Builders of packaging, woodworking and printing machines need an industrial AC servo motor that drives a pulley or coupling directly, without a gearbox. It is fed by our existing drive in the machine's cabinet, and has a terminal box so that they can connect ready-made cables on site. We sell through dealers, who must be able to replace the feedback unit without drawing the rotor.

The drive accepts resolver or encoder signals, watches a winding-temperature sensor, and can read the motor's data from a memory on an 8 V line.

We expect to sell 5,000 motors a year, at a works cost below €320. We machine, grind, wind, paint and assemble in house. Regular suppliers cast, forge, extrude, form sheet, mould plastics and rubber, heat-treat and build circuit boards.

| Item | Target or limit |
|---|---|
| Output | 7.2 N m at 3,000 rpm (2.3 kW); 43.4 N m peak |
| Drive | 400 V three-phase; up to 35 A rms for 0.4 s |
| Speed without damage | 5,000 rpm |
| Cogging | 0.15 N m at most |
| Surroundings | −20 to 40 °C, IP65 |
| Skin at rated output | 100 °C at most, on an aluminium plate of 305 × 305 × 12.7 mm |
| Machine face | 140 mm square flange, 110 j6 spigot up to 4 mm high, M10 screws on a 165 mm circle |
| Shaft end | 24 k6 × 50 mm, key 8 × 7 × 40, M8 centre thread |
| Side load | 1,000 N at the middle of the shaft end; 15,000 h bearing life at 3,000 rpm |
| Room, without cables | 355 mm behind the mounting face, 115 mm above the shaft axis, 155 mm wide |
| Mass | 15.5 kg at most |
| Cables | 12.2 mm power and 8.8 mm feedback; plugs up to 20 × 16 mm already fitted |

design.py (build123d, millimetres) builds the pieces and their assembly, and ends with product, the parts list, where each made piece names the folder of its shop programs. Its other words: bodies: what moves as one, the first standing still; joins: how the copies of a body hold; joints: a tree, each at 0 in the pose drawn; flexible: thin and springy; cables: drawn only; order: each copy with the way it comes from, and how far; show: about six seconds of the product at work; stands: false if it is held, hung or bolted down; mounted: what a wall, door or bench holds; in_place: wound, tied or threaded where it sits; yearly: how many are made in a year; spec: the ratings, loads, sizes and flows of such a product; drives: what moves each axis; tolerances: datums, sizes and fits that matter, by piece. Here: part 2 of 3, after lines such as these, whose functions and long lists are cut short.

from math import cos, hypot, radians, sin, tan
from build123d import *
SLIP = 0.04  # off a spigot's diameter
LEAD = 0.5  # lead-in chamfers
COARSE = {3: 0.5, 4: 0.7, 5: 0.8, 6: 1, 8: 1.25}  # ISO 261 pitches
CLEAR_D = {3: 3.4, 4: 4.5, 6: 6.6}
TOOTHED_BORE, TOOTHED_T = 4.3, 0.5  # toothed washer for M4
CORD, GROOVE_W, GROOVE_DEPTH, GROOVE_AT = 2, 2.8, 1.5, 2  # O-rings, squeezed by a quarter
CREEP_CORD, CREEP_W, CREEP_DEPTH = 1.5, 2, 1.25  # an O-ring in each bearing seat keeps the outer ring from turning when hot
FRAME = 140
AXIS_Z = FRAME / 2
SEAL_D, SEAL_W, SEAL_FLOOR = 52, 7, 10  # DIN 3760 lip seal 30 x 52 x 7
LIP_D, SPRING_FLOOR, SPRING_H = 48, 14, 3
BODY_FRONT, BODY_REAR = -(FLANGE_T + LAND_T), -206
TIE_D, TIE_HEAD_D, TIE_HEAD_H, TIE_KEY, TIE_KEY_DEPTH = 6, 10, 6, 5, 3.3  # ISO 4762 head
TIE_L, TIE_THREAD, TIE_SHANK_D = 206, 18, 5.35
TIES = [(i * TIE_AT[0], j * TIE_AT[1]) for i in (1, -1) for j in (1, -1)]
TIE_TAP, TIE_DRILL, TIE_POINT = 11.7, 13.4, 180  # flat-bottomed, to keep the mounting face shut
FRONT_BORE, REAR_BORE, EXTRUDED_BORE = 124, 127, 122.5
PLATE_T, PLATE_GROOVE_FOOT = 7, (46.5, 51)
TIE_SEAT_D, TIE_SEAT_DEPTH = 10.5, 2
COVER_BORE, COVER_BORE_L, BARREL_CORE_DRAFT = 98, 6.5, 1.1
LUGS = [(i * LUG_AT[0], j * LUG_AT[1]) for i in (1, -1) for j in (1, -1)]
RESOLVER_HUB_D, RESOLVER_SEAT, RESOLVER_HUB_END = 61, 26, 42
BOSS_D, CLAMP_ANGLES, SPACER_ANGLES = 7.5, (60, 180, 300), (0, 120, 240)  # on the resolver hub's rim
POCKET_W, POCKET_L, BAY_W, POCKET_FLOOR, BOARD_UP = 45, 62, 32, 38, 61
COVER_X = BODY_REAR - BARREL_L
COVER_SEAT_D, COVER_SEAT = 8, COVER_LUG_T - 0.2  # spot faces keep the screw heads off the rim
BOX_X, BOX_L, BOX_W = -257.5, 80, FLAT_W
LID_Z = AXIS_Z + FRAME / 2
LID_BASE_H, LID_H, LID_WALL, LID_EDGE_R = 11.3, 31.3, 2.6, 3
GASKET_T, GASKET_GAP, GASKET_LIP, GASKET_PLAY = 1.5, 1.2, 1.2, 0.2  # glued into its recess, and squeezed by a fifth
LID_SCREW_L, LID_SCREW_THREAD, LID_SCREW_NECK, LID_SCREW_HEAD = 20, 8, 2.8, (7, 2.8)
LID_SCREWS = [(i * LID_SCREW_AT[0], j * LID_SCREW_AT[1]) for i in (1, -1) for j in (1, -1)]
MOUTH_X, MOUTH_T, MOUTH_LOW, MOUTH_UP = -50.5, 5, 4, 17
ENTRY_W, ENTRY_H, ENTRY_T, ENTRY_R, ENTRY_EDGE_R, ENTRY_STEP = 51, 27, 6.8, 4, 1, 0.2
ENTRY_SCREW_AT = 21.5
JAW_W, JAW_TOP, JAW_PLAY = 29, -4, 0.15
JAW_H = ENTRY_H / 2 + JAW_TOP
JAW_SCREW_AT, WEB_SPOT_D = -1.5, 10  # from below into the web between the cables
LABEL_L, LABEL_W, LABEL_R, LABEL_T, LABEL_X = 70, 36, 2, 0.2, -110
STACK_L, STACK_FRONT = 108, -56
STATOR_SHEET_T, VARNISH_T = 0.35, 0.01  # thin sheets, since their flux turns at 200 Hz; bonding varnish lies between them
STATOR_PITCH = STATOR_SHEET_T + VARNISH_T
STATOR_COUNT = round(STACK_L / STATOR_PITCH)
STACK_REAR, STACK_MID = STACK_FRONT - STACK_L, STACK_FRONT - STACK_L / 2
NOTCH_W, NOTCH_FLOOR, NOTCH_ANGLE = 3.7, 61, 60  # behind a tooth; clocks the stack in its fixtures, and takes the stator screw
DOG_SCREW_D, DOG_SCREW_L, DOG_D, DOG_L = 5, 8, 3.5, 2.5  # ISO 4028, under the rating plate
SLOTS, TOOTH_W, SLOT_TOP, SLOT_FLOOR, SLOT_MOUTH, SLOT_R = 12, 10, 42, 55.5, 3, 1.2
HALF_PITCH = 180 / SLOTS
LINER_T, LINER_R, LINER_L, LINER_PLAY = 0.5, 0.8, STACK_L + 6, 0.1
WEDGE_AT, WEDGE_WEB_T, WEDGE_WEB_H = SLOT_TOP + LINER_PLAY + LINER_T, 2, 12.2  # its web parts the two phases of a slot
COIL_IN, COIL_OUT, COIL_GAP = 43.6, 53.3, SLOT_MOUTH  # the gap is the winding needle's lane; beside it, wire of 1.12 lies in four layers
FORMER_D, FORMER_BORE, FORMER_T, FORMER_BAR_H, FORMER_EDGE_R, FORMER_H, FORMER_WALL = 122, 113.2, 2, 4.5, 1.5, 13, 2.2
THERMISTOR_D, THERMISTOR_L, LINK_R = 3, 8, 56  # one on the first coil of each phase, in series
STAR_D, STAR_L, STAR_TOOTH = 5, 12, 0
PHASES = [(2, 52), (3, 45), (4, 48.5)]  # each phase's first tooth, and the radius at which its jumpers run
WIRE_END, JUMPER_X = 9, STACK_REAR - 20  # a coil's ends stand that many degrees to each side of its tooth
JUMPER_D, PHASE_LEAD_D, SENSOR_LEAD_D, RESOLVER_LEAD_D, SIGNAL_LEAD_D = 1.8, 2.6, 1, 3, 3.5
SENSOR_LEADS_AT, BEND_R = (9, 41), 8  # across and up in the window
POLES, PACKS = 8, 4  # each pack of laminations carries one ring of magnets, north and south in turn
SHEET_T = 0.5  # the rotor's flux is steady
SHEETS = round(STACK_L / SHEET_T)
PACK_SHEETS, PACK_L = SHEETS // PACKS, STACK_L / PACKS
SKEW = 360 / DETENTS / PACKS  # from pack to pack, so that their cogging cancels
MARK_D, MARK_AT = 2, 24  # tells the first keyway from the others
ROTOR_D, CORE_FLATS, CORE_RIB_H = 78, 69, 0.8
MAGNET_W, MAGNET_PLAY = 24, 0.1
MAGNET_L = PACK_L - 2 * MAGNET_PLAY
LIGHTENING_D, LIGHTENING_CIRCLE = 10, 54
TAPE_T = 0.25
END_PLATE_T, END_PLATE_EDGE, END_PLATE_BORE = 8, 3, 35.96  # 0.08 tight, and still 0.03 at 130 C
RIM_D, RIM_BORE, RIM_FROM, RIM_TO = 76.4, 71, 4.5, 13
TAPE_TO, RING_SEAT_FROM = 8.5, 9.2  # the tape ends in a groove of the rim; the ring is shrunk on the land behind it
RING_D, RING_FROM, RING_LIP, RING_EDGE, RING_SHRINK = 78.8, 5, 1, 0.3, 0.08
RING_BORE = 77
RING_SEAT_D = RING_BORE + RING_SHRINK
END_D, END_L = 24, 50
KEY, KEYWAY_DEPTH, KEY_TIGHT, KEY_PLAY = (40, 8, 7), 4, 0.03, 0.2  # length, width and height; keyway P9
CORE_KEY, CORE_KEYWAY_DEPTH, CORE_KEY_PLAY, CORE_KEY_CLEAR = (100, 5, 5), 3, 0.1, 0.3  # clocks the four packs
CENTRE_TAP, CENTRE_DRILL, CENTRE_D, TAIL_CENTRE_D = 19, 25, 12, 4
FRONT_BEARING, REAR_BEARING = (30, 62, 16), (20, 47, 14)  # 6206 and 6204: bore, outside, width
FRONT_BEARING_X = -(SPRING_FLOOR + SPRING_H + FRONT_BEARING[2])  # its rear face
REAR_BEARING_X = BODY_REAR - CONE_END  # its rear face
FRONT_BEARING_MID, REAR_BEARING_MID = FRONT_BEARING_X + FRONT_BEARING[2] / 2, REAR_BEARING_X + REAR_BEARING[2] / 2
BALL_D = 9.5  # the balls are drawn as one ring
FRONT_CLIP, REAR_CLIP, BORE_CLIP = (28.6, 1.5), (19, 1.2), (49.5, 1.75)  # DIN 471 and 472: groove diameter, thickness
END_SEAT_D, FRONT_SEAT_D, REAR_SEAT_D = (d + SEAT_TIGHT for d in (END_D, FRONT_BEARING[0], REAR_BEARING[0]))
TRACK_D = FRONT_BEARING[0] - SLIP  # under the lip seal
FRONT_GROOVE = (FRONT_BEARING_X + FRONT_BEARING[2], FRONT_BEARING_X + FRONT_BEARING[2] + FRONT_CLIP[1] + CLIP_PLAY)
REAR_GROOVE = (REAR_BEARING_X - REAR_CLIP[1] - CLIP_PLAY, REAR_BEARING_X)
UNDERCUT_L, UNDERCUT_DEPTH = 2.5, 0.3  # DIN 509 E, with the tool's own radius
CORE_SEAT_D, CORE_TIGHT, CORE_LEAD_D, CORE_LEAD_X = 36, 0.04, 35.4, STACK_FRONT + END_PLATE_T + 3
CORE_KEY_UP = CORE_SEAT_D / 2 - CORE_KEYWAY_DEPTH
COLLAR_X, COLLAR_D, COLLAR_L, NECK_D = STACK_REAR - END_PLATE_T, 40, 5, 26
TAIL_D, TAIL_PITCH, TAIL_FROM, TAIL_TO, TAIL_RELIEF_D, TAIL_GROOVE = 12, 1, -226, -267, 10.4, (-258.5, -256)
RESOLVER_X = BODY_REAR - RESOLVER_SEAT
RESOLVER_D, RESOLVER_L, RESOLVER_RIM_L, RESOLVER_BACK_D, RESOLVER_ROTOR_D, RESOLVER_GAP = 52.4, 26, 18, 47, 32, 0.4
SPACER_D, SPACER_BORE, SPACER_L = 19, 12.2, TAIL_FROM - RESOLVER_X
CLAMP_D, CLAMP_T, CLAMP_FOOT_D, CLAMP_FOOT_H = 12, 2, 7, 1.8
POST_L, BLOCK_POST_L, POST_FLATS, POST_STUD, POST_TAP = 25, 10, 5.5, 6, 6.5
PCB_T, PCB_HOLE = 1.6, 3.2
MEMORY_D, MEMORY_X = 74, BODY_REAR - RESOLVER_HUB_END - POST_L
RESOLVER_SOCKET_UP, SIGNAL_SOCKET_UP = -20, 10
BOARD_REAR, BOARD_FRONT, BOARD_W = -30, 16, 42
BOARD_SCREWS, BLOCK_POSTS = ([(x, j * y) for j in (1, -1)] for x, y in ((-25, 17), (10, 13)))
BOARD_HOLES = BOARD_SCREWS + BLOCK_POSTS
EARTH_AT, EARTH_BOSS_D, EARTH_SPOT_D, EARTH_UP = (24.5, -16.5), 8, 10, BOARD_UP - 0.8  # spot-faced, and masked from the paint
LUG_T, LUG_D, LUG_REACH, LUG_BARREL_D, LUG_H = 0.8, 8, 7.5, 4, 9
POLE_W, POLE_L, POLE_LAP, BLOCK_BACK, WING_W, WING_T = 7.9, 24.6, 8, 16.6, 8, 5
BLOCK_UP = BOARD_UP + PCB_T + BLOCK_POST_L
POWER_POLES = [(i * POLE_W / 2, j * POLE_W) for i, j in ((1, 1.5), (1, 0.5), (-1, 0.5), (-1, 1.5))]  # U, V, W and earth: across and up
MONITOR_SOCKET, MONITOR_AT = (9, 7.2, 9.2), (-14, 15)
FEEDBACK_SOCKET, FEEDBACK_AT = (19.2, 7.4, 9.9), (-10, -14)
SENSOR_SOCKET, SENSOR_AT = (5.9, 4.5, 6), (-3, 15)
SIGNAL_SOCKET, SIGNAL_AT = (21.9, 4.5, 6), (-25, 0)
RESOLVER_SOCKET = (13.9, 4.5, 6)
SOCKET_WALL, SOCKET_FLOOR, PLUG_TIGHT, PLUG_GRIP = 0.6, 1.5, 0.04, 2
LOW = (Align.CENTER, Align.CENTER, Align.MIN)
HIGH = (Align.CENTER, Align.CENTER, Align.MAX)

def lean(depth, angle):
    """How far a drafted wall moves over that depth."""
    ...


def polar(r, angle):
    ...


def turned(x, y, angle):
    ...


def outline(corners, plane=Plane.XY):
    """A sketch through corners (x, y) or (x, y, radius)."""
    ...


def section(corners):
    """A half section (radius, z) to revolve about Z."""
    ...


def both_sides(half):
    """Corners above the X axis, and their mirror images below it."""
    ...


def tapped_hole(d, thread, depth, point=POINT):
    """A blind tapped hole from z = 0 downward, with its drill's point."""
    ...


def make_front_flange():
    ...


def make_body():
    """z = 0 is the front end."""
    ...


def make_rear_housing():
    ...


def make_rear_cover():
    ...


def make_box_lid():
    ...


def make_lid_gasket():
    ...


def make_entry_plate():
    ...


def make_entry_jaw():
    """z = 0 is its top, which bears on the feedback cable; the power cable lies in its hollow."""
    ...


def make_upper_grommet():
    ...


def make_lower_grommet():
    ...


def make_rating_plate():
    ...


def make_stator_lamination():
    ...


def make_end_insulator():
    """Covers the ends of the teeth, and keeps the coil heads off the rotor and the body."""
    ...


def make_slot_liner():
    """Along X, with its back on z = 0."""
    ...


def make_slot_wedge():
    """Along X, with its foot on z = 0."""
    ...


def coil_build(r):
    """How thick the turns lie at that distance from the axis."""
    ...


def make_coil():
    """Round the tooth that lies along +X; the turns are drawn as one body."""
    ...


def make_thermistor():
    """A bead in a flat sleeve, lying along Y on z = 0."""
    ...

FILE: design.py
def make_star_point():
    """A crimp in a flat sleeve, lying on z = 0; its own coil's end enters from below."""
    with BuildPart() as crimp:
        Box(STAR_L, STAR_D + 2, STAR_D, align=LOW)
        fillet(crimp.edges().filter_by(Axis.X), 1.5)
    return crimp.part


# ---- Rotor
def ramp(foot, top, stock):
    """Corners of a cone from its foot up to a ground seat, run on through the seat's grinding stock."""
    return [foot, (top[0] + stock, top[1] + stock * (top[1] - foot[1]) / (top[0] - foot[0]))]


def undercut(r, shoulder, way, stock):
    """Corners of a grinding undercut, from the seat of radius r into the shoulder at z, which lies toward way."""
    return [*ramp((r - UNDERCUT_DEPTH, shoulder - way * 1.4), (r, shoulder - way * UNDERCUT_L), stock)[::-1], (r - UNDERCUT_DEPTH, shoulder, 0.4)]


def shaft_nose(stock=0.0):
    """The shaft's outline from its end to the collar, with stock on what is ground."""
    end, track, seat, lead, core = (d / 2 for d in (END_SEAT_D, TRACK_D, FRONT_SEAT_D, CORE_LEAD_D, CORE_SEAT_D + CORE_TIGHT))
    return [*ramp((end - 1, END_L), (end, END_L - 1), stock), *undercut(end, 0, -1, stock), *ramp((track - 0.7, 0), (track, -2), stock),
            (track + stock, FRONT_GROOVE[1]), (seat + stock, FRONT_GROOVE[0]), *undercut(seat, FRONT_BEARING_X, -1, stock),
            (lead - LEAD, FRONT_BEARING_X), (lead, FRONT_BEARING_X - LEAD), *ramp((lead, CORE_LEAD_X), (core, CORE_LEAD_X - 2), stock),
            *undercut(core, COLLAR_X, -1, stock), (COLLAR_D / 2, COLLAR_X)]


def shaft_tail(stock=0.0):
    """The shaft's outline from its tail to the collar, with stock on what is ground."""
    tail, seat, shoulder, collar = TAIL_D / 2, REAR_SEAT_D / 2, REAR_BEARING_X + REAR_BEARING[2], COLLAR_X - COLLAR_L
    return [(tail - 0.8, TAIL_TO), (tail, TAIL_TO + 0.8), (tail, TAIL_GROOVE[0]), (tail - SLIP / 2, TAIL_GROOVE[1]), (tail - SLIP / 2, TAIL_FROM, 0.4),
            *ramp((seat - LEAD, TAIL_FROM), (seat, TAIL_FROM + LEAD), stock), *undercut(seat, shoulder, 1, stock),
            (NECK_D / 2 - LEAD, shoulder), (NECK_D / 2, shoulder + LEAD), (NECK_D / 2, collar, 2), (COLLAR_D / 2 - LEAD, collar), (COLLAR_D / 2, collar + LEAD)]


def make_shaft():
    """z = 0 is the shoulder of the shaft end, flush with the flange face."""
    with BuildPart() as shaft:
        revolve(section([(0, END_L - CENTRE_D / 2 / lean(1, 30)), (CENTRE_D / 2, END_L), *shaft_nose(), *reversed(shaft_tail()),
                         (TAIL_CENTRE_D / 2, TAIL_TO), (0, TAIL_TO + TAIL_CENTRE_D / 2 / lean(1, 30))]), Axis.Z)
        # Two circlip grooves, and the relief of the resolver nut's thread
        for root, (z0, z1) in ((FRONT_CLIP[0], FRONT_GROOVE), (REAR_CLIP[0], REAR_GROOVE), (TAIL_RELIEF_D, TAIL_GROOVE)):
            revolve(section([(root / 2, z0), (COLLAR_D, z0), (COLLAR_D, z1), (root / 2, z1)]), Axis.Z, mode=Mode.SUBTRACT)
        with Locations((0, 0, END_L)):
            add(tapped_hole(8, CENTRE_TAP, CENTRE_DRILL), mode=Mode.SUBTRACT)
        for (length, width, height), floor, middle in ((KEY, END_D / 2 - KEYWAY_DEPTH, END_L / 2), (CORE_KEY, CORE_KEY_UP, STACK_MID)):
            with BuildSketch(Plane((0, floor, middle), x_dir=(0, 0, 1), z_dir=(0, 1, 0))):
                SlotOverall(length + KEY_PLAY, width - KEY_TIGHT)
            extrude(amount=height, mode=Mode.SUBTRACT)
    return shaft.part


def core_corners():
    """A flat for each row of magnets, between low ribs."""
    flat, half = CORE_FLATS / 2, MAGNET_W / 2 + MAGNET_PLAY
    pole = [(flat + CORE_RIB_H, -half, 0.25), (flat, -half, 0.25), (flat, half, 0.25), (flat + CORE_RIB_H, half, 0.25)]
    return [(*turned(x, y, k * 360 / POLES), r) for k in range(POLES) for x, y, r in pole]


def keyway_angle(pack):
    """The lamination has a keyway for each pack. Each lies between two poles, off their middle by its pack's share of the skew."""
    return pack * 360 / PACKS + 180 / POLES - (pack - (PACKS - 1) / 2) * SKEW


def keyway_corners(pack):
    """Runs out into the bore."""
    half = (CORE_KEY[1] + CORE_KEY_PLAY) / 2
    corners = both_sides([(CORE_KEY_UP + CORE_KEY[2] + CORE_KEY_CLEAR, half, 0.25), (CORE_KEY_UP + 1, half)])
    return [(*turned(*c[:2], keyway_angle(pack)), *c[2:]) for c in corners]


def make_rotor_lamination():
    with BuildPart() as sheet:
        with BuildSketch():
            add(outline(core_corners()))
            Circle(CORE_SEAT_D / 2, mode=Mode.SUBTRACT)
            with PolarLocations(LIGHTENING_CIRCLE / 2, POLES):  # under the middle of each pole, where little flux crosses
                Circle(LIGHTENING_D / 2, mode=Mode.SUBTRACT)
            for pack in range(PACKS):
                add(outline(keyway_corners(pack)), mode=Mode.SUBTRACT)
            with Locations(polar(MARK_AT, keyway_angle(0))):
                Circle(MARK_D / 2, mode=Mode.SUBTRACT)
        extrude(amount=SHEET_T)
    return sheet.part


def make_magnet():
    with BuildPart() as magnet:
        with BuildSketch():
            Circle(ROTOR_D / 2)
            with Locations((CORE_FLATS / 2, 0)):
                Rectangle(ROTOR_D, MAGNET_W, align=(Align.MIN, Align.CENTER), mode=Mode.INTERSECT)
        extrude(amount=MAGNET_L)
        chamfer(magnet.edges().filter_by(Axis.Z), 0.3)
    return magnet.part


def rim_corners():
    """The end plate's outside, from the land's lead-in to the tape's groove and up its cone."""
    land = RING_SEAT_D / 2
    return [(land - LEAD, RIM_TO), (land, RIM_TO - LEAD), (land, RING_SEAT_FROM), (RIM_D / 2, TAPE_TO), (RIM_D / 2, RIM_FROM), (ROTOR_D / 2, END_PLATE_EDGE)]


def make_end_plate():
    """z = 0 lies against the core. The holes that balance each finished rotor are left out."""
    bore = END_PLATE_BORE / 2
    with BuildPart() as plate:
        revolve(section([(bore + LEAD, 0), (ROTOR_D / 2, 0), *reversed(rim_corners()), (RIM_BORE / 2, RIM_TO),
                         (RIM_BORE / 2, END_PLATE_T, 0.8), (bore + LEAD, END_PLATE_T), (bore, END_PLATE_T - LEAD), (bore, LEAD)]), Axis.Z)
    return plate.part


def make_bandage():
    half = [(ROTOR_D / 2, END_PLATE_EDGE), (RIM_D / 2, RIM_FROM), (RIM_D / 2, TAPE_TO)]
    inside = [(r, -STACK_L / 2 - z) for r, z in reversed(half)] + [(r, STACK_L / 2 + z) for r, z in half]
    with BuildPart() as bandage:
        revolve(section(inside + [(r + TAPE_T, z) for r, z in reversed(inside)]), Axis.Z)
    return bandage.part


def make_bandage_ring():
    """Shares its zero with the end plate."""
    bore, back = RING_BORE / 2, RIM_TO + RING_LIP
    with BuildPart() as ring:
        revolve(section([(bore + RING_EDGE, RING_FROM), (RING_D / 2, RING_FROM), (RING_D / 2, back - RING_EDGE), (RING_D / 2 - RING_EDGE, back), (RIM_BORE / 2, back),
                         (RIM_BORE / 2, RIM_TO), (bore, RIM_TO, 0.4), (bore, RING_FROM + 2 * RING_EDGE)]), Axis.Z)
    return ring.part


def parallel_key(length, width, height):
    with BuildPart() as key:
        with BuildSketch():
            SlotOverall(length, width)
        extrude(amount=height)
        chamfer(key.edges().filter_by(Plane.XY), 0.3)
    return key.part


def make_key():
    return parallel_key(*KEY)


def make_core_key():
    return parallel_key(*CORE_KEY)


# ---- Bearings and seals
def race(bore, outside, width, edge):
    with BuildPart() as ring:
        Cylinder(outside / 2, width, align=LOW)
        Hole(bore / 2)
        chamfer(ring.edges().filter_by(GeomType.CIRCLE).filter_by(lambda e: abs(2 * e.radius - edge) < 0.01), 0.6)
    return ring.part


def inner_ring(bore, outside, width):
    return race(bore, bore + 0.32 * (outside - bore), width, bore)


def outer_ring(bore, outside, width):
    """With balls and seals."""
    return race(bore + 0.32 * (outside - bore) + 0.1, outside, width, outside)


def ball_track(play=0.0):
    bore, outside, width = FRONT_BEARING
    with BuildPart() as track:
        with Locations((0, 0, width / 2)):
            Torus((bore + outside) / 4, BALL_D / 2 + play)
    return track.part


def make_front_inner_ring():
    with BuildPart() as ring:
        add(inner_ring(*FRONT_BEARING))
        add(ball_track(0.02), mode=Mode.SUBTRACT)
    return ring.part


def make_front_outer_ring():
    with BuildPart() as ring:
        add(outer_ring(*FRONT_BEARING))
        add(ball_track())
    return ring.part


def make_rear_inner_ring():
    return inner_ring(*REAR_BEARING)


def make_rear_outer_ring():
    return outer_ring(*REAR_BEARING)


def circlip(groove, thickness, width, way):
    """An open ring that tapers toward its two eyes; way is 1 on a shaft and -1 in a bore."""
    r = groove / 2
    seat, back = (r, 0), (r + way * width * 0.8, way * width * 0.2)
    eyes = [polar(r + way * width * 0.7, -90 + side * 50 * width / r) for side in (1, -1)]
    with BuildPart() as clip:
        with BuildSketch():
            for (radius, shift), mode in zip(sorted((seat, back), reverse=True), (Mode.ADD, Mode.SUBTRACT)):
                with Locations((0, shift)):
                    Circle(radius, mode=mode)
            with Locations(*eyes):
                Circle(width * 0.65)
                Circle(width * 0.27, mode=Mode.SUBTRACT)
            Rectangle(width * 0.6, 2 * r, align=(Align.CENTER, Align.MAX), mode=Mode.SUBTRACT)
        extrude(amount=thickness)
    return clip.part


def make_front_circlip():
    return circlip(*FRONT_CLIP, 3.5, 1)


def make_rear_circlip():
    return circlip(*REAR_CLIP, 2.6, 1)


def make_bore_circlip():
    return circlip(*BORE_CLIP, 4.4, -1)


def make_wave_washer():
    """Four waves of 0.6 strip, 4.3 high when free; it is drawn 0.2 into the flange and the bearing, on which it presses with 170 N."""
    strip, bite, waves = 0.6, 0.2, 4
    rise = SPRING_H + 2 * bite - strip
    rims = [Edge.make_spline([Vector(*polar(d / 2, a), rise * (1 + cos(radians(waves * a))) / 2 - bite) for a in range(0, 360, 15)], periodic=True)
            for d in (SEAL_D + 1, FRONT_BEARING[1] - 0.2)]
    with BuildPart() as washer:
        add(Solid.extrude(Face.make_surface_from_curves(*rims), (0, 0, strip)))
    return washer.part


def make_shaft_seal():
    """z = 0 is its open side, which faces out toward oil or water; grease lies between its two lips. Lips and rim are drawn 0.2 tight."""
    r, lip, spring = (SEAL_D + 0.2) / 2, FRONT_BEARING[0] / 2 - 0.2, 0.9
    with BuildPart() as seal:
        revolve(section([(r - 0.4, 0), (r, 0.4), (r, SEAL_W - 1), (r - 0.6, SEAL_W), (lip + 0.2, SEAL_W), (lip, SEAL_W - 0.5), (lip + 1.4, SEAL_W - 1.6),
                         (lip + 1.4, 4), (lip, 2), (lip + 1, 0.8), (lip + 3.2, 0.8), (lip + 3.2, SEAL_W - 2), (r - 2, SEAL_W - 2), (r - 2, 0)]), Axis.Z)
        with Locations((0, 0, 2.2)):
            Torus(lip + 3.4, spring)  # garter spring
    return seal.part


def o_ring(bore):
    with BuildPart() as ring:
        Torus(bore / 2 - GROOVE_DEPTH + CORD / 2, CORD / 2)
    return ring.part


def make_front_o_ring():
    return o_ring(FRONT_BORE)


def make_rear_o_ring():
    return o_ring(REAR_BORE)


def make_cover_o_ring():
    return o_ring(COVER_BORE)


def creep_ring(outside):
    with BuildPart() as ring:
        Torus(outside / 2 + CREEP_DEPTH - CREEP_CORD / 2, CREEP_CORD / 2)
    return ring.part


def make_front_bearing_o_ring():
    return creep_ring(FRONT_BEARING[1])


def make_rear_bearing_o_ring():
    return creep_ring(REAR_BEARING[1])


# ---- Resolver and boards
def make_resolver_stator():
    """z = 0 lies on the seat's floor."""
    r, back, bore = RESOLVER_D / 2, RESOLVER_BACK_D / 2, RESOLVER_ROTOR_D / 2 + RESOLVER_GAP
    with BuildPart() as stator:
        revolve(section([(bore, 0), (r - LEAD, 0), (r, -LEAD), (r, -RESOLVER_RIM_L), (back, -RESOLVER_RIM_L), (back, -RESOLVER_L, 1), (bore, -RESOLVER_L)]), Axis.Z)
    return stator.part


def make_resolver_rotor():
    """Its laminations and the rotary transformer are parted by a waist."""
    r = RESOLVER_ROTOR_D / 2
    with BuildPart() as rotor:
        revolve(section([(TAIL_D / 2, 0), (r - 2, 0), (r, -2), (r, -13), (r - 2, -14), (r - 2, -17), (r, -18),
                         (r, 1 - RESOLVER_L), (r - 1, -RESOLVER_L), (TAIL_D / 2, -RESOLVER_L)]), Axis.Z)
    return rotor.part


def make_resolver_spacer():
    with BuildPart() as spacer:
        Cylinder(SPACER_D / 2, SPACER_L, align=LOW)
        Hole(SPACER_BORE / 2)
        chamfer(spacer.edges().filter_by(GeomType.CIRCLE), LEAD)
    return spacer.part


def make_resolver_clamp():
    """z = 0 bears on the resolver's rim; the foot stops 0.2 short of the housing."""
    with BuildPart() as clamp:
        Cylinder(CLAMP_D / 2, CLAMP_T, align=LOW)
        Cylinder(CLAMP_FOOT_D / 2, CLAMP_FOOT_H, align=HIGH)
        Hole(CLEAR_D[3] / 2)
    return clamp.part


def hexagon_post(length):
    with BuildPart() as post:
        with BuildSketch():
            RegularPolygon(POST_FLATS / 2, 6, major_radius=False)
        extrude(amount=length)
        Cylinder(3 / 2, POST_STUD, align=HIGH)
        with Locations((0, 0, length)):
            Cylinder(3 / 2, POST_TAP, align=HIGH, mode=Mode.SUBTRACT)
    return post.part


def make_board_post():
    return hexagon_post(POST_L)


def make_block_post():
    return hexagon_post(BLOCK_POST_L)


def memory_holes():
    """Seen from the parts side, which faces the cover."""
    return [polar(RESOLVER_HUB_D / 2, 180 - a) for a in SPACER_ANGLES]


def make_memory_board():
    with BuildPart() as board:
        Cylinder(MEMORY_D / 2, PCB_T, align=LOW)
        with Locations(*memory_holes()):
            Hole(PCB_HOLE / 2)
    return board.part


def board_corners():
    return both_sides([(BOARD_FRONT, BOARD_W / 2, 2), (BOARD_REAR, BOARD_W / 2, 2)])


def make_connector_board():
    with BuildPart() as board:
        extrude(outline(board_corners()), amount=PCB_T)
        with Locations(*BOARD_HOLES):
            Hole(PCB_HOLE / 2)
    return board.part


def plug_nose(length, depth, tight=0.0):
    """A plug's section; one cut corner keys it."""
    x, y, key = length / 2 - SOCKET_WALL, (depth + tight) / 2 - SOCKET_WALL, depth / 4
    return outline([(x, -y), (x, y - key), (x - key, y), (-x, y), (-x, -y)], Plane.XY.offset(SOCKET_FLOOR))


def socket(length, depth, height):
    with BuildPart() as shroud:
        Box(length, depth, height, align=LOW)
        extrude(plug_nose(length, depth), amount=height, mode=Mode.SUBTRACT)
    return shroud.part


def plug(length, depth, height):
    """Shares its zero with its socket."""
    with BuildPart() as body:
        extrude(plug_nose(length, depth, PLUG_TIGHT), amount=height - SOCKET_FLOOR)
        with Locations((0, 0, height)):
            Box(length, depth, PLUG_GRIP, align=LOW)
    return body.part


def make_power_socket():
    """Shares x and y with the terminal box, and stands on z = 0. The leads' crimped contacts click in from +x."""
    with BuildPart() as block:
        with Locations((BLOCK_BACK - POLE_L / 2, 0)):
            Box(POLE_L, 2 * POLE_W, 2 * POLE_W, align=LOW)
        with BuildSketch():
            SlotCenterPoint((BLOCK_POSTS[0][0], 0), BLOCK_POSTS[0], WING_W)
        extrude(amount=WING_T)
        with Locations(*BLOCK_POSTS):
            Hole(CLEAR_D[3] / 2)
        with BuildSketch(Plane.YZ.offset(BLOCK_BACK - POLE_L)):
            with Locations(*[(y, z + POLE_W / 5) for y, z in POWER_POLES]):
                Rectangle(POLE_W - 2 * SOCKET_WALL, POLE_W / 2 - SOCKET_WALL)
        extrude(amount=POLE_LAP, mode=Mode.SUBTRACT)
    return block.part


def make_monitor_socket():
    return socket(*MONITOR_SOCKET)


def make_feedback_socket():
    return socket(*FEEDBACK_SOCKET)


def make_sensor_socket():
    return socket(*SENSOR_SOCKET)


def make_signal_socket():
    return socket(*SIGNAL_SOCKET)


def make_resolver_socket():
    return socket(*RESOLVER_SOCKET)


def make_sensor_plug():
    return plug(*SENSOR_SOCKET)


def make_signal_plug():
    return plug(*SIGNAL_SOCKET)


def make_resolver_plug():
    return plug(*RESOLVER_SOCKET)


def make_earth_lug():
    """A ring tongue with its barrel bent upright."""
    with BuildPart() as lug:
        with BuildSketch():
            Circle(LUG_D / 2)
            Rectangle(LUG_REACH, LUG_BARREL_D, align=(Align.MAX, Align.CENTER))
            Circle(CLEAR_D[4] / 2, mode=Mode.SUBTRACT)
        extrude(amount=LUG_T)
        with Locations((-LUG_REACH, 0)):
            Cylinder(LUG_BARREL_D / 2, LUG_H, align=LOW)
    return lug.part


# ---- Fasteners
def shank(d, length):
    with BuildPart() as rod:
        Cylinder(d / 2, length, align=HIGH)
        chamfer(rod.edges().sort_by(Axis.Z)[0], 0.6 * COARSE[d])
    return rod.part


def cap_screw(d, length):
    """ISO 4762"""
    head, flats = {3: (5.5, 2.5), 4: (7, 3)}[d]
    with BuildPart() as screw:
        Cylinder(head / 2, d, align=LOW)
        chamfer(screw.edges().sort_by(Axis.Z)[-1], d / 10)
        add(shank(d, length))
        with BuildSketch(Plane.XY.offset(d)):
            RegularPolygon(flats / 2, 6, major_radius=False)
        extrude(amount=-0.55 * d, mode=Mode.SUBTRACT)
    return screw.part


def pan_head(d, across, high):
    with BuildPart() as head:
        Cylinder(across / 2, high, align=LOW)
        fillet(head.edges().sort_by(Axis.Z)[-1], 0.55 * high)
        with BuildSketch(Plane.XY.offset(high)):
            Rectangle(d, d / 4)
            Rectangle(d / 4, d)
        extrude(amount=-0.55 * high, mode=Mode.SUBTRACT)
    return head.part


def pan_screw(d, length):
    """ISO 7045"""
    with BuildPart() as screw:
        add(pan_head(d, *{3: (5.6, 2.4), 4: (8, 3.1)}[d]))
        add(shank(d, length))
    return screw.part


def make_tie_bolt():
    """The head of an ISO 4762 M6 on a long shank at the thread's pitch diameter."""
    head, rod, tip = TIE_HEAD_D / 2, TIE_SHANK_D / 2, TIE_THREAD - TIE_L
    with BuildPart() as bolt:
        revolve(section([(0, -TIE_L), (TIE_D / 2, -TIE_L), (TIE_D / 2, tip), (rod, tip), (rod, 0, 0.3), (head, 0),
                         (head, TIE_HEAD_H - LEAD), (head - LEAD, TIE_HEAD_H), (0, TIE_HEAD_H)]), Axis.Z)
        with BuildSketch(Plane.XY.offset(TIE_HEAD_H)):
            RegularPolygon(TIE_KEY / 2, 6, major_radius=False)
        extrude(amount=-TIE_KEY_DEPTH, mode=Mode.SUBTRACT)
    return bolt.part


def make_cover_screw():
    return cap_screw(4, 12)


def make_clamp_screw():
    return cap_screw(3, 10)


def make_jaw_screw():
    """ISO 7380"""
    head, high, flats = 5.7, 1.65, 2
    with BuildPart() as screw:
        revolve(section([(0, 0), (head / 2, 0), (head / 2, 0.9, 1), (head / 4, high), (0, high)]), Axis.Z)
        add(shank(3, 16))
        with BuildSketch(Plane.XY.offset(high)):
            RegularPolygon(flats / 2, 6, major_radius=False)
        extrude(amount=-1, mode=Mode.SUBTRACT)
    return screw.part


def make_lid_screw():
    """DIN 7964: the neck is thinner than the thread's core."""
    head, high = LID_SCREW_HEAD
    with BuildPart() as screw:
        add(pan_head(4, head, high))
        Cylinder(LID_SCREW_NECK / 2, LID_SCREW_L - LID_SCREW_THREAD, align=HIGH)
        with Locations((0, 0, LID_SCREW_THREAD - LID_SCREW_L)):
            add(shank(4, LID_SCREW_THREAD))
    return screw.part


def make_stator_screw():
    """ISO 4028; z = 0 is the end of its dog."""
    r, dog, edge = DOG_SCREW_D / 2, DOG_D / 2, 0.4
    with BuildPart() as screw:
        revolve(section([(0, 0), (dog - edge, 0), (dog, edge), (dog, DOG_L), (r - edge, DOG_L), (r, DOG_L + edge),
                         (r, DOG_SCREW_L - edge), (r - edge, DOG_SCREW_L), (0, DOG_SCREW_L)]), Axis.Z)
        with BuildSketch(Plane.XY.offset(DOG_SCREW_L)):
            RegularPolygon(r / 2, 6, major_radius=False)
        extrude(amount=-3, mode=Mode.SUBTRACT)
    return screw.part


def make_earth_screw():
    return pan_screw(4, 8)


def make_board_screw():
    return pan_screw(3, 6)


def make_toothed_washer():
    """DIN 6797 A 4.3, drawn flat."""
    with BuildPart() as washer:
        with BuildSketch():
            Circle(LUG_D / 2)
            Circle(TOOTHED_BORE / 2, mode=Mode.SUBTRACT)
            with PolarLocations(LUG_D / 2, 8):
                Rectangle(1.8, 1.2, mode=Mode.SUBTRACT)
        extrude(amount=TOOTHED_T)
    return washer.part


def make_resolver_nut():
    """ISO 4035 M12 x 1"""
    with BuildPart() as nut:
        with BuildSketch():
            RegularPolygon(18 / 2, 6, major_radius=False)
        extrude(amount=6)
        revolve(section([(TAIL_D / 2, 0), (9, 0), (10.5, 1.1), (10.5, 4.9), (9, 6), (TAIL_D / 2, 6)]), Axis.Z, mode=Mode.INTERSECT)
    return nut.part


# ---- Places
def ahead(x, y=0.0, up=0.0):
    """A piece's Z toward the shaft end, and its Y up."""
    return Location(Plane((x, y, AXIS_Z + up), x_dir=(0, 1, 0), z_dir=(1, 0, 0)))


def astern(x, y=0.0, up=0.0):
    """A piece's Z toward the cover, and its Y up."""
    return Location(Plane((x, y, AXIS_Z + up), x_dir=(0, -1, 0), z_dir=(-1, 0, 0)))


def in_slot(k, r, way):
    """A strip along slot k, r from the axis, its Z outward (1) or inward (-1)."""
    return ahead(STACK_MID) * Rot(0, 0, (2 * k + 1) * HALF_PITCH) * Location(Plane((r, 0, 0), x_dir=(0, 0, 1), z_dir=(way, 0, 0)))


def in_pack(pack, along):
    """That far from a pack's rear face, turned so that the pack's own keyway is up."""
    return ahead(STACK_REAR + pack * PACK_L + along) * Rot(0, 0, 90 - keyway_angle(pack))


def in_box(at, z):
    return Location((BOX_X + at[0], at[1], z))


BOARD_Z, BLOCK_Z, EARTH_Z = AXIS_Z + BOARD_UP, AXIS_Z + BLOCK_UP, AXIS_Z + EARTH_UP
ENTRY_X, ENTRY_UP = BOX_X + MOUTH_X, LID_Z + MOUTH_UP - AXIS_Z
COIL_MID = (COIL_IN + COIL_OUT) / 2
COIL_HEAD_X = STACK_REAR - FORMER_BAR_H - coil_build(COIL_MID)


def over_board(at):
    return in_box(at, BOARD_Z + PCB_T) * Rot(0, 0, 90)


def under_board(at):
    return in_box(at, BOARD_Z) * Rot(180, 0, 90)


def on_coil_head(tooth):
    """Lying on the sloping rear head of a coil, a piece's X across the tooth."""
    slope = Vector(sin(radians(HALF_PITCH)), 0, cos(radians(HALF_PITCH)))
    return ahead(COIL_HEAD_X) * Rot(0, 0, 2 * HALF_PITCH * tooth) * Location(Plane((COIL_MID, 0, 0), x_dir=(0, 1, 0), z_dir=-slope))


if __name__ == "__main__":
    stator_sheet, rotor_sheet, magnet, coil = make_stator_lamination(), make_rotor_lamination(), make_magnet(), make_coil()
    insulator, liner, wedge, end_plate, bandage_ring = make_end_insulator(), make_slot_liner(), make_slot_wedge(), make_end_plate(), make_bandage_ring()
    tie_bolt, cover_screw, lid_screw = make_tie_bolt(), make_cover_screw(), make_lid_screw()
    clamp, clamp_screw, post, board_screw = make_resolver_clamp(), make_clamp_screw(), make_board_post(), make_board_screw()
    signal_socket, signal_plug, thermistor, block_post = make_signal_socket(), make_signal_plug(), make_thermistor(), make_block_post()
    ring_at = GROOVE_AT + GROOVE_W / 2
    clamps, posts = ([polar(RESOLVER_HUB_D / 2, a) for a in angles] for angles in (CLAMP_ANGLES, SPACER_ANGLES))
    entry, jaw_x = ahead(ENTRY_X, 0, ENTRY_UP), ENTRY_X - ENTRY_T / 2
    assembly = Compound(children=[
        ahead(BODY_FRONT) * make_body(),  # Body-1
        ahead(0) * make_front_flange(),  # Front flange-1
        ahead(BODY_REAR) * make_rear_housing(),  # Rear housing-1
        ahead(COVER_X) * make_rear_cover(),  # Rear cover-1
        *[astern(BODY_REAR - PLATE_T + TIE_SEAT_DEPTH, *at) * tie_bolt for at in TIES],  # Tie bolt
        *[astern(COVER_X - COVER_SEAT, *at) * cover_screw for at in LUGS],  # Cover screw, thread lock
        ahead(BODY_FRONT - ring_at) * make_front_o_ring(),  # Front O-ring-1
        ahead(BODY_REAR + ring_at) * make_rear_o_ring(),  # Rear O-ring-1
        ahead(COVER_X + ring_at) * make_cover_o_ring(),  # Cover O-ring-1
        Location((LABEL_X, FRAME / 2, AXIS_Z), (-90, 0, 0)) * make_rating_plate(),  # Rating plate-1
        *[ahead(STACK_REAR + VARNISH_T / 2 + k * STATOR_PITCH) * Rot(0, 0, -NOTCH_ANGLE) * stator_sheet for k in range(STATOR_COUNT)],  # Stator lamination
        Location((STACK_MID, NOTCH_FLOOR, AXIS_Z), (-90, 0, 0)) * make_stator_screw(),  # Stator screw, thread lock-1
        ahead(STACK_FRONT) * insulator,  # End insulator-1
        astern(STACK_REAR) * insulator,  # End insulator-2
        *[in_slot(k, SLOT_FLOOR - LINER_PLAY, -1) * liner for k in range(SLOTS)],  # Slot liner
        *[in_slot(k, WEDGE_AT, 1) * wedge for k in range(SLOTS)],  # Slot wedge
        *[ahead(STACK_MID) * Rot(0, 0, 2 * HALF_PITCH * k) * coil for k in range(SLOTS)],  # Stator coil
        *[on_coil_head(tooth) * thermistor for tooth, _ in PHASES],  # Thermistor
        on_coil_head(STAR_TOOTH) * make_star_point(),  # Star point-1
        ahead(0) * make_shaft(),  # Shaft-1
        Location((END_L / 2, 0, AXIS_Z + END_D / 2 - KEYWAY_DEPTH)) * make_key(),  # Key-1
        Location((STACK_MID, 0, AXIS_Z + CORE_KEY_UP)) * make_core_key(),  # Core key-1

        *[in_pack(pack, k * SHEET_T) * rotor_sheet for pack in range(PACKS) for k in range(PACK_SHEETS)],  # Rotor lamination
        *[in_pack(pack, MAGNET_PLAY) * Rot(0, 0, k * 360 / POLES) * magnet for pack in range(PACKS) for k in range(POLES)],  # Rotor magnet
        ahead(STACK_FRONT) * end_plate,  # End plate-1
        astern(STACK_REAR) * end_plate,  # End plate-2
        ahead(STACK_MID) * make_bandage(),  # Rotor bandage-1
        ahead(STACK_FRONT) * bandage_ring,  # Bandage ring-1
        astern(STACK_REAR) * bandage_ring,  # Bandage ring-2
        ahead(FRONT_BEARING_X) * make_front_inner_ring(),  # Front bearing inner ring-1
        ahead(FRONT_BEARING_X) * make_front_outer_ring(),  # Front bearing outer ring-1
        ahead(REAR_BEARING_X) * make_rear_inner_ring(),  # Rear bearing inner ring-1
        ahead(REAR_BEARING_X) * make_rear_outer_ring(),  # Rear bearing outer ring-1
        ahead(FRONT_BEARING_MID) * make_front_bearing_o_ring(),  # Front bearing O-ring-1
        ahead(REAR_BEARING_MID) * make_rear_bearing_o_ring(),  # Rear bearing O-ring-1
        ahead(FRONT_BEARING_X + FRONT_BEARING[2]) * make_front_circlip(),  # Front circlip-1
        astern(REAR_BEARING_X) * make_rear_circlip(),  # Rear circlip-1
        ahead(REAR_BEARING_X + REAR_BEARING[2]) * make_bore_circlip(),  # Bore circlip-1
        astern(-SPRING_FLOOR) * make_wave_washer(),  # Wave washer-1
        astern(SEAL_W - SEAL_FLOOR) * make_shaft_seal(),  # Shaft seal-1
        ahead(RESOLVER_X) * make_resolver_spacer(),  # Resolver spacer-1
        ahead(RESOLVER_X) * make_resolver_rotor(),  # Resolver rotor-1
        ahead(RESOLVER_X) * make_resolver_stator(),  # Resolver stator-1
        astern(RESOLVER_X - RESOLVER_L) * make_resolver_nut(),  # Resolver nut, thread lock-1
        *[astern(RESOLVER_X - RESOLVER_RIM_L, *at) * clamp for at in clamps],  # Resolver clamp
        *[astern(RESOLVER_X - RESOLVER_RIM_L - CLAMP_T, *at) * clamp_screw for at in clamps],  # Clamp screw, thread lock
        *[astern(MEMORY_X + POST_L, *at) * post for at in posts],  # Board post, thread lock
        astern(MEMORY_X) * make_memory_board(),  # Memory board-1
        *[astern(MEMORY_X - PCB_T, *at) * board_screw for at in posts],  # Board screw, thread lock
        astern(MEMORY_X - PCB_T, 0, RESOLVER_SOCKET_UP) * make_resolver_socket(),  # Resolver socket-1
        astern(MEMORY_X - PCB_T, 0, RESOLVER_SOCKET_UP) * make_resolver_plug(),  # Resolver plug-1
        astern(MEMORY_X - PCB_T, 0, SIGNAL_SOCKET_UP) * signal_socket,  # Signal socket-1
        astern(MEMORY_X - PCB_T, 0, SIGNAL_SOCKET_UP) * signal_plug,  # Signal plug-1
        in_box((0, 0), BOARD_Z) * make_connector_board(),  # Connector board-1
        *[in_box(at, BOARD_Z + PCB_T) * board_screw for at in BOARD_SCREWS],  # Board screw, thread lock
        *[in_box(at, BOARD_Z + PCB_T) * block_post for at in BLOCK_POSTS],  # Block post, thread lock
        in_box((0, 0), BLOCK_Z) * make_power_socket(),  # Power socket-1
        *[in_box(at, BLOCK_Z + WING_T) * clamp_screw for at in BLOCK_POSTS],  # Block screw, thread lock
        over_board(MONITOR_AT) * make_monitor_socket(),  # Monitor socket-1
        in_box(FEEDBACK_AT, BOARD_Z + PCB_T) * make_feedback_socket(),  # Feedback socket-1
        over_board(SENSOR_AT) * make_sensor_socket(),  # Sensor socket-1
        over_board(SENSOR_AT) * make_sensor_plug(),  # Sensor plug-1
        under_board(SIGNAL_AT) * signal_socket,  # Signal socket-2
        under_board(SIGNAL_AT) * signal_plug,  # Signal plug-2
        in_box(EARTH_AT, EARTH_Z) * make_toothed_washer(),  # Toothed washer-1
        in_box(EARTH_AT, EARTH_Z + TOOTHED_T) * Rot(0, 0, -90) * make_earth_lug(),  # Earth lug-1
        in_box(EARTH_AT, EARTH_Z + TOOTHED_T + LUG_T) * make_earth_screw(),  # Earth screw-1
        in_box((0, 0), LID_Z + GASKET_GAP - GASKET_T) * make_lid_gasket(),  # Lid gasket-1
        in_box((0, 0), LID_Z) * make_box_lid(),  # Box lid-1
        *[in_box(at, LID_Z + LID_BASE_H) * lid_screw for at in LID_SCREWS],  # Lid screw, thread lock
        entry * make_upper_grommet(),  # Upper grommet-1
        entry * make_lower_grommet(),  # Lower grommet-1
        entry * make_entry_plate(),  # Entry plate-1
        Location((jaw_x, 0, AXIS_Z + ENTRY_UP + JAW_TOP), (0, 0, 90)) * make_entry_jaw(),  # Entry jaw-1
        Location((jaw_x, JAW_SCREW_AT, AXIS_Z + ENTRY_UP + JAW_TOP - JAW_H), (180, 0, 0)) * make_jaw_screw(),  # Jaw screw, thread lock-1
        *[astern(ENTRY_X - ENTRY_T, s * ENTRY_SCREW_AT, ENTRY_UP) * cover_screw for s in (1, -1)],  # Entry screw, thread lock
    ])


# ---- The product
def copies(name, count):
    return [f"{name}-{k + 1}" for k in range(count)]


def locked(name, count):
    return copies(f"{name}, thread lock", count)


def made(name, material, finish, **more):
    return {name: {"folder": name.lower().replace(" ", "_"), "material": material, "finish": finish, **more}}


def thread(male, d, start, end):
    return {"male": male, "d": d, "pitch": COARSE[d], "from": start, "to": end}


def bought_post(length, grams):
    return {"bought": f"hexagon spacer M3 x {length}, male and female", "material": "brass C360", "finish": "nickel", "grams": grams,
            "threads": [thread(True, 3, [0, 0, 0], [0, 0, -POST_STUD]), thread(False, 3, [0, 0, length], [0, 0, length - POST_TAP])]}


def bearing_seat(d, middle, size):
    """The limits of both lands beside the O-ring's groove."""
    return [{"at": [d / 2, 0, middle + side * 2 * CREEP_W], "size": size, "position": 0.03, "ra": 0.8} for side in (1, -1)]


def put(names, way, travel):
    """One step for each copy, from that side."""
    return [{"put": [name], "from": way, "travel": travel} for name in names]


def together(names, way, travel):
    return [{"put": names, "from": way, "travel": travel}]


def spot(x, y, up):
    return [x, y, AXIS_Z + up]


def round_axis(x, r, angle):
    return spot(x, *polar(r, angle))


def box_spot(x, y, up):
    return spot(BOX_X + x, y, up)


def along_circle(angle, way=1):
    return [0, *polar(way, angle + 90)]


def cable(d, finish, *points):
    return {"d": d, "finish": finish, "through": [["housing", at, way] for at, way in points]}


def coil_end(tooth, side, r):
    """Where a wire leaves the rear head of a coil."""
    return round_axis(STACK_REAR - FORMER_BAR_H - coil_build(r) + 1, r, 2 * HALF_PITCH * tooth + side * WIRE_END)


def on_head(tooth, across, height, out=0):
    """A point of what lies on a coil's rear head."""
    return list((on_coil_head(tooth) * Pos(across, out, height)).position)


def jumper(tooth, r):
    """From one coil to the next of its phase, three teeth on."""
    over = [(round_axis(JUMPER_X, r, angle), along_circle(angle)) for angle in (2 * HALF_PITCH * tooth + a for a in (22, 45, 68))]
    return cable(JUMPER_D, "white plastic", (coil_end(tooth, 1, r), REAR), *over, (coil_end(tooth + 3, -1, r), FRONT))


def star_tail(side):
    """From the last coil of a phase to the star point on the tooth beside it."""
    angle = 2 * HALF_PITCH * STAR_TOOTH
    return cable(JUMPER_D, "white plastic", (coil_end(STAR_TOOTH + side, -side, PHASES[0][1]),
        [-0.4, *along_circle(angle + side * (2 * HALF_PITCH - WIRE_END), -side)[1:]]),
                 (on_head(STAR_TOOTH, side * STAR_L / 2, STAR_D / 2), along_circle(angle, -side)))


def phase_lead(tooth, r, way, pole, finish):
    """Laced to the coil heads, then through the bulkhead's window, up past the connector board and into its pole."""
    (low, x), y, high = way, pole[0], BLOCK_UP + pole[1]
    return cable(PHASE_LEAD_D, finish, (coil_end(tooth, -1, r), REAR), (round_axis(JUMPER_X + 3, r, 2 * HALF_PITCH * tooth - WIRE_END), REAR),
                 (spot(BODY_REAR - PLATE_T - 3, y, low), REAR), (box_spot(x + BEND_R, y, low), REAR), (box_spot(x, y, low + BEND_R), UP),
                 (box_spot(x, y, high - x + BLOCK_BACK), UP), (box_spot(BLOCK_BACK, y, high), REAR))


def sensor_link(tooth):
    """From one thermistor to the next, outside the coils' ends."""
    angle, end = (2 * tooth + 1) * HALF_PITCH, (0, THERMISTOR_D / 2, THERMISTOR_L / 2)
    return cable(SENSOR_LEAD_D, "blue plastic", (on_head(tooth, *end), [-0.5, *polar(1, angle + 30)]),
                 (round_axis(STACK_REAR - FORMER_H - 2, LINK_R, angle), along_circle(angle)), (on_head(tooth + 1, *end), [0.5, *polar(-1, angle - 30)]))


def sensor_lead(tooth, side):
    """From an outer thermistor through the same window, and in an arch over the power socket's wing to the sensor plug."""
    y, low, (x1, y1) = SENSOR_LEADS_AT[0] + side * 0.6, SENSOR_LEADS_AT[1], (SENSOR_AT[0], SENSOR_AT[1] + side)
    x0, top = 2 * BLOCK_POSTS[0][0] - x1, BOARD_UP + PCB_T + SENSOR_SOCKET[2] + PLUG_GRIP
    return cable(SENSOR_LEAD_D, "blue plastic", (on_head(tooth, 0, THERMISTOR_D), REAR), (round_axis(JUMPER_X - 2, COIL_MID, 2 * HALF_PITCH * tooth), REAR),
                 (spot(BODY_REAR - PLATE_T - 3, y, low), REAR), (box_spot(x0 + BEND_R, y, low), REAR), (box_spot(x0, y, low + BEND_R), UP),
                 (box_spot(x0, y, top), UP), (box_spot(BLOCK_POSTS[0][0], y1, BLOCK_UP + WING_T + 6), REAR), (box_spot(x1, y1, top), DOWN))


def resolver_lead():
    """Round the lower edge of the memory board."""
    start, low, top = RESOLVER_X - (RESOLVER_RIM_L + RESOLVER_L) / 2, -MEMORY_D / 2 - 5, MEMORY_X - PCB_T - RESOLVER_SOCKET[2] - PLUG_GRIP
    bend = (RESOLVER_SOCKET_UP - low) / 2
    return cable(RESOLVER_LEAD_D, "grey plastic", (spot(start, 0, -RESOLVER_BACK_D / 2), DOWN), (spot(MEMORY_X, 0, low), REAR), (spot(top, 0, low), REAR),
                 (spot(top - bend, 0, low + bend), UP), (spot(top, 0, RESOLVER_SOCKET_UP), FRONT))


def signal_lead():
    """From the memory board up into the pedestal."""
    top, bend = MEMORY_X - PCB_T - SIGNAL_SOCKET[2] - PLUG_GRIP, 12
    return cable(SIGNAL_LEAD_D, "grey plastic", (spot(top, 0, SIGNAL_SOCKET_UP), REAR), (spot(top - bend, 0, SIGNAL_SOCKET_UP + bend), UP),
                 (spot(BOX_X + SIGNAL_AT[0], SIGNAL_AT[1], BOARD_UP - SIGNAL_SOCKET[2] - PLUG_GRIP), UP))


def earth_lead():
    """From the power socket's earth pole straight to the lug."""
    (y, up), lug = POWER_POLES[3], box_spot(EARTH_AT[0], EARTH_AT[1] + LUG_REACH, EARTH_UP + TOOTHED_T + LUG_H)
    bend = box_spot(EARTH_AT[0] - 0.5, y - 2, BLOCK_UP + up - POLE_W / 2)
    return cable(PHASE_LEAD_D, "#9bb52a plastic", (box_spot(BLOCK_BACK, y, BLOCK_UP + up), FRONT), (bend, [0.5, -0.4, -0.8]), (lug, DOWN))


FRONT, REAR, UP, DOWN = [1, 0, 0], [-1, 0, 0], [0, 0, 1], [0, 0, -1]
PAINT, SCREW = "#1e2022 paint", "blackened steel"  # mounting face, seats and threads are masked from the paint
STATOR_SHEETS, ROTOR_SHEETS = copies("Stator lamination", STATOR_COUNT), copies("Rotor lamination", SHEETS)
ROTOR_PACKS = [ROTOR_SHEETS[k * PACK_SHEETS:(k + 1) * PACK_SHEETS] for k in range(PACKS)]
MAGNETS, COILS, THERMISTORS = copies("Rotor magnet", POLES * PACKS), copies("Stator coil", SLOTS), copies("Thermistor", len(PHASES))
LINERS, WEDGES = copies("Slot liner", SLOTS), copies("Slot wedge", SLOTS)
SOCKETS = {"Memory board-1": ["Resolver socket-1", "Signal socket-1"],
           "Connector board-1": ["Monitor socket-1", "Feedback socket-1", "Sensor socket-1", "Signal socket-2"]}
PLUGS = ["Resolver plug-1", "Signal plug-1", "Sensor plug-1", "Signal plug-2"]
FRONT_BEARING_NAME = "ball bearing 6206-2RS C3, 30 x 62 x 16"
FRONT_REGISTER_R, REAR_REGISTER_R = (FRONT_BORE - SLIP) / 2, (REAR_BORE - SLIP) / 2
RESOLVER_NAME = "brushless frameless resolver size 21, 7 V 10 kHz"

product = {
    "name": "AC servo motor, 140 flange",
    "yearly": 5000,
    "pieces": {
        # Both A356 castings are heat-treated to T6 before they are machined
        **made("Front flange", "aluminium A356", PAINT, threads=[thread(False, TIE_D, [x, y, BODY_FRONT], [x, y, BODY_FRONT + TIE_TAP]) for x, y in TIES]),
        **made("Body", "aluminium 6063-T6", PAINT),
        **made("Rear housing", "aluminium A356", PAINT),
        **made("Rear cover", "aluminium A380", PAINT),
        **made("Box lid", "aluminium A380", PAINT),
        **made("Entry plate", "aluminium A380", PAINT),
        **made("Entry jaw", "aluminium A380", PAINT),
        **made("Upper grommet", "rubber NBR", "black rubber"),
        **made("Lower grommet", "rubber NBR", "black rubber"),
        **made("Lid gasket", "rubber NBR", "black rubber"),
        **made("Rating plate", "PET", "light grey plastic"),
        **made("Stator lamination", "electrical steel M270-35A", "steel"),
        **made("End insulator", "PPS-GF40", "#e6d9a8 plastic"),
        **made("Slot liner", "PPS-GF40", "#e6d9a8 plastic"),
        **made("Slot wedge", "PPS-GF40", "#e6d9a8 plastic"),
        **made("Shaft", "steel C45", "steel"),
        **made("Rotor lamination", "electrical steel M400-50A", "steel"),
        **made("End plate", "aluminium 6061-T6", "aluminium"),
        **made("Bandage ring", "stainless steel 304", "stainless steel"),
        **made("Resolver spacer", "stainless steel 303", "stainless steel"),
        **made("Resolver clamp", "stainless steel 303", "stainless steel"),
        **made("Tie bolt", "bolt steel 23MnB4", SCREW, threads=[thread(True, TIE_D, [0, 0, -TIE_L], [0, 0, TIE_THREAD - TIE_L])]),
        **made("Memory board", "FR4", "green plastic"),  # the parts on both boards are rated for 105 C
        **made("Connector board", "FR4", "green plastic"),
        "Stator coil": {"bought": "enamelled copper wire 1.12, class F, 29 turns of the 400 V motor winding", "material": "copper", "finish": "copper", "grams": 72},
        "Rotor magnet": {"bought": "NdFeB magnet N38UH, loaf 24 x 26.8 x 4.5", "finish": "nickel", "grams": 19},
        "Rotor bandage": {"bought": "glass banding tape in epoxy, 0.25", "finish": "#d9c98a plastic", "grams": 16},
        "Thermistor": {"bought": "PTC thermistor 145 C in a sleeve, one bead of a triple to DIN 44082", "finish": "blue plastic", "grams": 1},
        "Star point": {"bought": "splice crimp 6 mm2 in a sleeve", "finish": "white plastic", "grams": 2},
        "Key": {"bought": "parallel key DIN 6885 A 8 x 7 x 40", "material": "steel C45", "finish": "steel", "grams": 17},
        "Core key": {"bought": "parallel key DIN 6885 A 5 x 5 x 100", "material": "steel C45", "finish": "steel", "grams": 19},
        "Front bearing inner ring": {"bought": FRONT_BEARING_NAME, "finish": "steel", "grams": 60},
        "Front bearing outer ring": {"bought": FRONT_BEARING_NAME, "finish": "steel", "grams": 140},
        "Rear bearing inner ring": {"bought": "BEARING 6204"},  # sealed and greased, 6204-2RS C3
        "Rear bearing outer ring": {"bought": "BEARING 6204"},
        "Front circlip": {"bought": "circlip DIN 471 30 x 1.5", "material": "spring steel", "finish": SCREW, "grams": 3, "flexible": True},
        "Rear circlip": {"bought": "circlip DIN 471 20 x 1.2", "material": "spring steel", "finish": SCREW, "grams": 1.3, "flexible": True},
        "Bore circlip": {"bought": "circlip DIN 472 47 x 1.75", "material": "spring steel", "finish": SCREW, "grams": 6, "flexible": True},
        "Wave washer": {"bought": "bearing wave washer 53 x 61.8 x 0.6, 170 N at 3", "material": "spring steel", "finish": SCREW, "grams": 3.7, "flexible": True},
        "Shaft seal": {"bought": "shaft lip seal DIN 3760 AS 30 x 52 x 7", "material": "rubber FKM", "finish": "black rubber", "grams": 14},
        "Front O-ring": {"bought": f"ORING {FRONT_BORE - 2 * GROOVE_DEPTH:g}x{CORD}"},
        "Rear O-ring": {"bought": f"ORING {REAR_BORE - 2 * GROOVE_DEPTH:g}x{CORD}"},
        "Cover O-ring": {"bought": f"ORING {COVER_BORE - 2 * GROOVE_DEPTH:g}x{CORD}"},
        "Front bearing O-ring": {"bought": f"ORING {FRONT_BEARING[1] + 2 * (CREEP_DEPTH - CREEP_CORD):g}x{CREEP_CORD}"},
        "Rear bearing O-ring": {"bought": f"ORING {REAR_BEARING[1] + 2 * (CREEP_DEPTH - CREEP_CORD):g}x{CREEP_CORD}"},
        "Resolver stator": {"bought": RESOLVER_NAME, "finish": "steel", "grams": 150},
        "Resolver rotor": {"bought": RESOLVER_NAME, "finish": "steel", "grams": 90},
        "Resolver nut, thread lock": {"bought": "ISO4035 M12x1"},
        "Board post, thread lock": bought_post(POST_L, 5),
        "Block post, thread lock": bought_post(BLOCK_POST_L, 2),
        "Power socket": {"bought": "connector block Powerpole PP45, 2 x 2 poles with mounting wings, 600 V 45 A, earth pole leading", "finish": "black plastic", "grams": 13},
        "Monitor socket": {"bought": "board connector, 2 poles, 3.81 pitch, rated for 105 C", "finish": "green plastic", "grams": 1},
        "Feedback socket": {"bought": "board connector Micro-Fit, 10 poles, rated for 105 C", "finish": "black plastic", "grams": 2},
        "Sensor socket": {"bought": "board connector, 2 poles, 2.0 pitch, rated for 105 C", "finish": "white plastic", "grams": 0.2},
        "Sensor plug": {"bought": "plug, 2 poles, 2.0 pitch, rated for 105 C", "finish": "white plastic", "grams": 0.2},
        "Signal socket": {"bought": "board connector, 10 poles, 2.0 pitch, rated for 105 C", "finish": "white plastic", "grams": 0.7},
        "Signal plug": {"bought": "plug, 10 poles, 2.0 pitch, rated for 105 C", "finish": "white plastic", "grams": 0.6},
        "Resolver socket": {"bought": "board connector, 6 poles, 2.0 pitch, rated for 105 C", "finish": "white plastic", "grams": 0.5},
        "Resolver plug": {"bought": "plug, 6 poles, 2.0 pitch, rated for 105 C", "finish": "white plastic", "grams": 0.4},
        "Earth lug": {"bought": "ring terminal M4, 1.5 mm2, upright", "material": "copper", "finish": "tin", "grams": 1},
        "Cover screw, thread lock": {"bought": "ISO4762 M4x12", "finish": SCREW},
        "Entry screw, thread lock": {"bought": "ISO4762 M4x12", "finish": SCREW},
        "Jaw screw, thread lock": {"bought": "ISO7380 M3x16", "finish": SCREW},
        "Block screw, thread lock": {"bought": "ISO4762 M3x10"},
        "Clamp screw, thread lock": {"bought": "ISO4762 M3x10"},
        "Lid screw, thread lock": {"bought": "captive pan head screw DIN 7964 M4 x 20", "material": "bolt steel 23MnB4", "finish": SCREW, "grams": 1.8,
                                   "threads": [thread(True, 4, [0, 0, LID_SCREW_THREAD - LID_SCREW_L], [0, 0, -LID_SCREW_L])]},
        "Earth screw": {"bought": "ISO7045 M4x8"},
        "Board screw, thread lock": {"bought": "ISO7045 M3x6"},
        "Stator screw, thread lock": {"bought": "set screw with dog point ISO 4028 M5 x 8", "material": "bolt steel 23MnB4", "finish": SCREW, "grams": 0.8,
                                      "threads": [thread(True, DOG_SCREW_D, [0, 0, DOG_L], [0, 0, DOG_SCREW_L])]},
        "Toothed washer": {"bought": "toothed lock washer DIN 6797 A 4.3", "material": "spring steel", "finish": "zinc steel", "grams": 0.1},
    },
    "bodies": {
        "housing": ["Body-1"],
        "rotor": ["Shaft-1", "Key-1", "Core key-1", *ROTOR_SHEETS, *MAGNETS, *copies("End plate", 2), "Rotor bandage-1", *copies("Bandage ring", 2), "Front bearing inner ring-1",
                  "Rear bearing inner ring-1", "Front circlip-1", "Rear circlip-1", "Resolver spacer-1", "Resolver rotor-1", "Resolver nut, thread lock-1"],
    },
    # Laminations are bonded by their varnish. Resin bonds all that lies in the slots, each piece to all its neighbours
    "joins": [
        *[[a, b, "glue"] for stack in (STATOR_SHEETS, *ROTOR_PACKS) for a, b in zip(stack, stack[1:])],
        *[[sheet, "Body-1", "press"] for sheet in STATOR_SHEETS],  # the body is shrunk on at 160 C
        ["End insulator-1", STATOR_SHEETS[-1], "glue"], ["End insulator-2", STATOR_SHEETS[0], "glue"],
        *[[name, COILS[k], "glue"] for strips in (LINERS, WEDGES) for k, name in enumerate(strips)],
        *[[name, f"End insulator-{k}", "glue"] for name in COILS for k in (1, 2)],
        *[[name, COILS[tooth], "glue"] for name, (tooth, _) in zip(THERMISTORS, PHASES)], ["Star point-1", COILS[STAR_TOOTH], "glue"],
        *[[name, "Shaft-1", "press"] for name in ROTOR_SHEETS + copies("End plate", 2) + ["Key-1", "Core key-1", "Front bearing inner ring-1", "Rear bearing inner ring-1"]],
        # Each magnet is glued to all the laminations under it
        *[[name, ROTOR_PACKS[k // POLES][PACK_SHEETS // 2], "glue"] for k, name in enumerate(MAGNETS)],
        *[["Rotor bandage-1", name, "glue"] for name in MAGNETS + copies("End plate", 2)],
        *[[name, "Rotor bandage-1", "glue"] for name in copies("Bandage ring", 2)],  # shrunk on before the tape's epoxy cures
        *[[f"Bandage ring-{k}", f"End plate-{k}", "press"] for k in (1, 2)],
        ["Front circlip-1", "Shaft-1", "snap"], ["Rear circlip-1", "Shaft-1", "snap"], ["Bore circlip-1", "Rear housing-1", "snap"],
        ["Shaft seal-1", "Front flange-1", "press"], ["Rating plate-1", "Body-1", "glue"], ["Lid gasket-1", "Box lid-1", "glue"],
        *[[name, board, "solder"] for board, names in SOCKETS.items() for name in names],
        *[[name, name.replace("plug", "socket"), "press"] for name in PLUGS],  # held by the contacts' friction and a detent
    ],
    "joints": [{"name": "shaft", "type": "hinge", "on": "housing", "moves": "rotor", "at": [0, 0, AXIS_Z], "axis": FRONT}],
    # 3,000 rpm is the rated speed. 400 V drive this winding to 3,600; 5,000 is the mechanical limit, which rotor and bearings bear.
    "drives": [{"joint": "shaft", "by": ["Stator coil-1", "Rotor magnet-1"], "rated": 7.2, "peak": 43.4, "speed": 3000 * 6, "brake": False}],
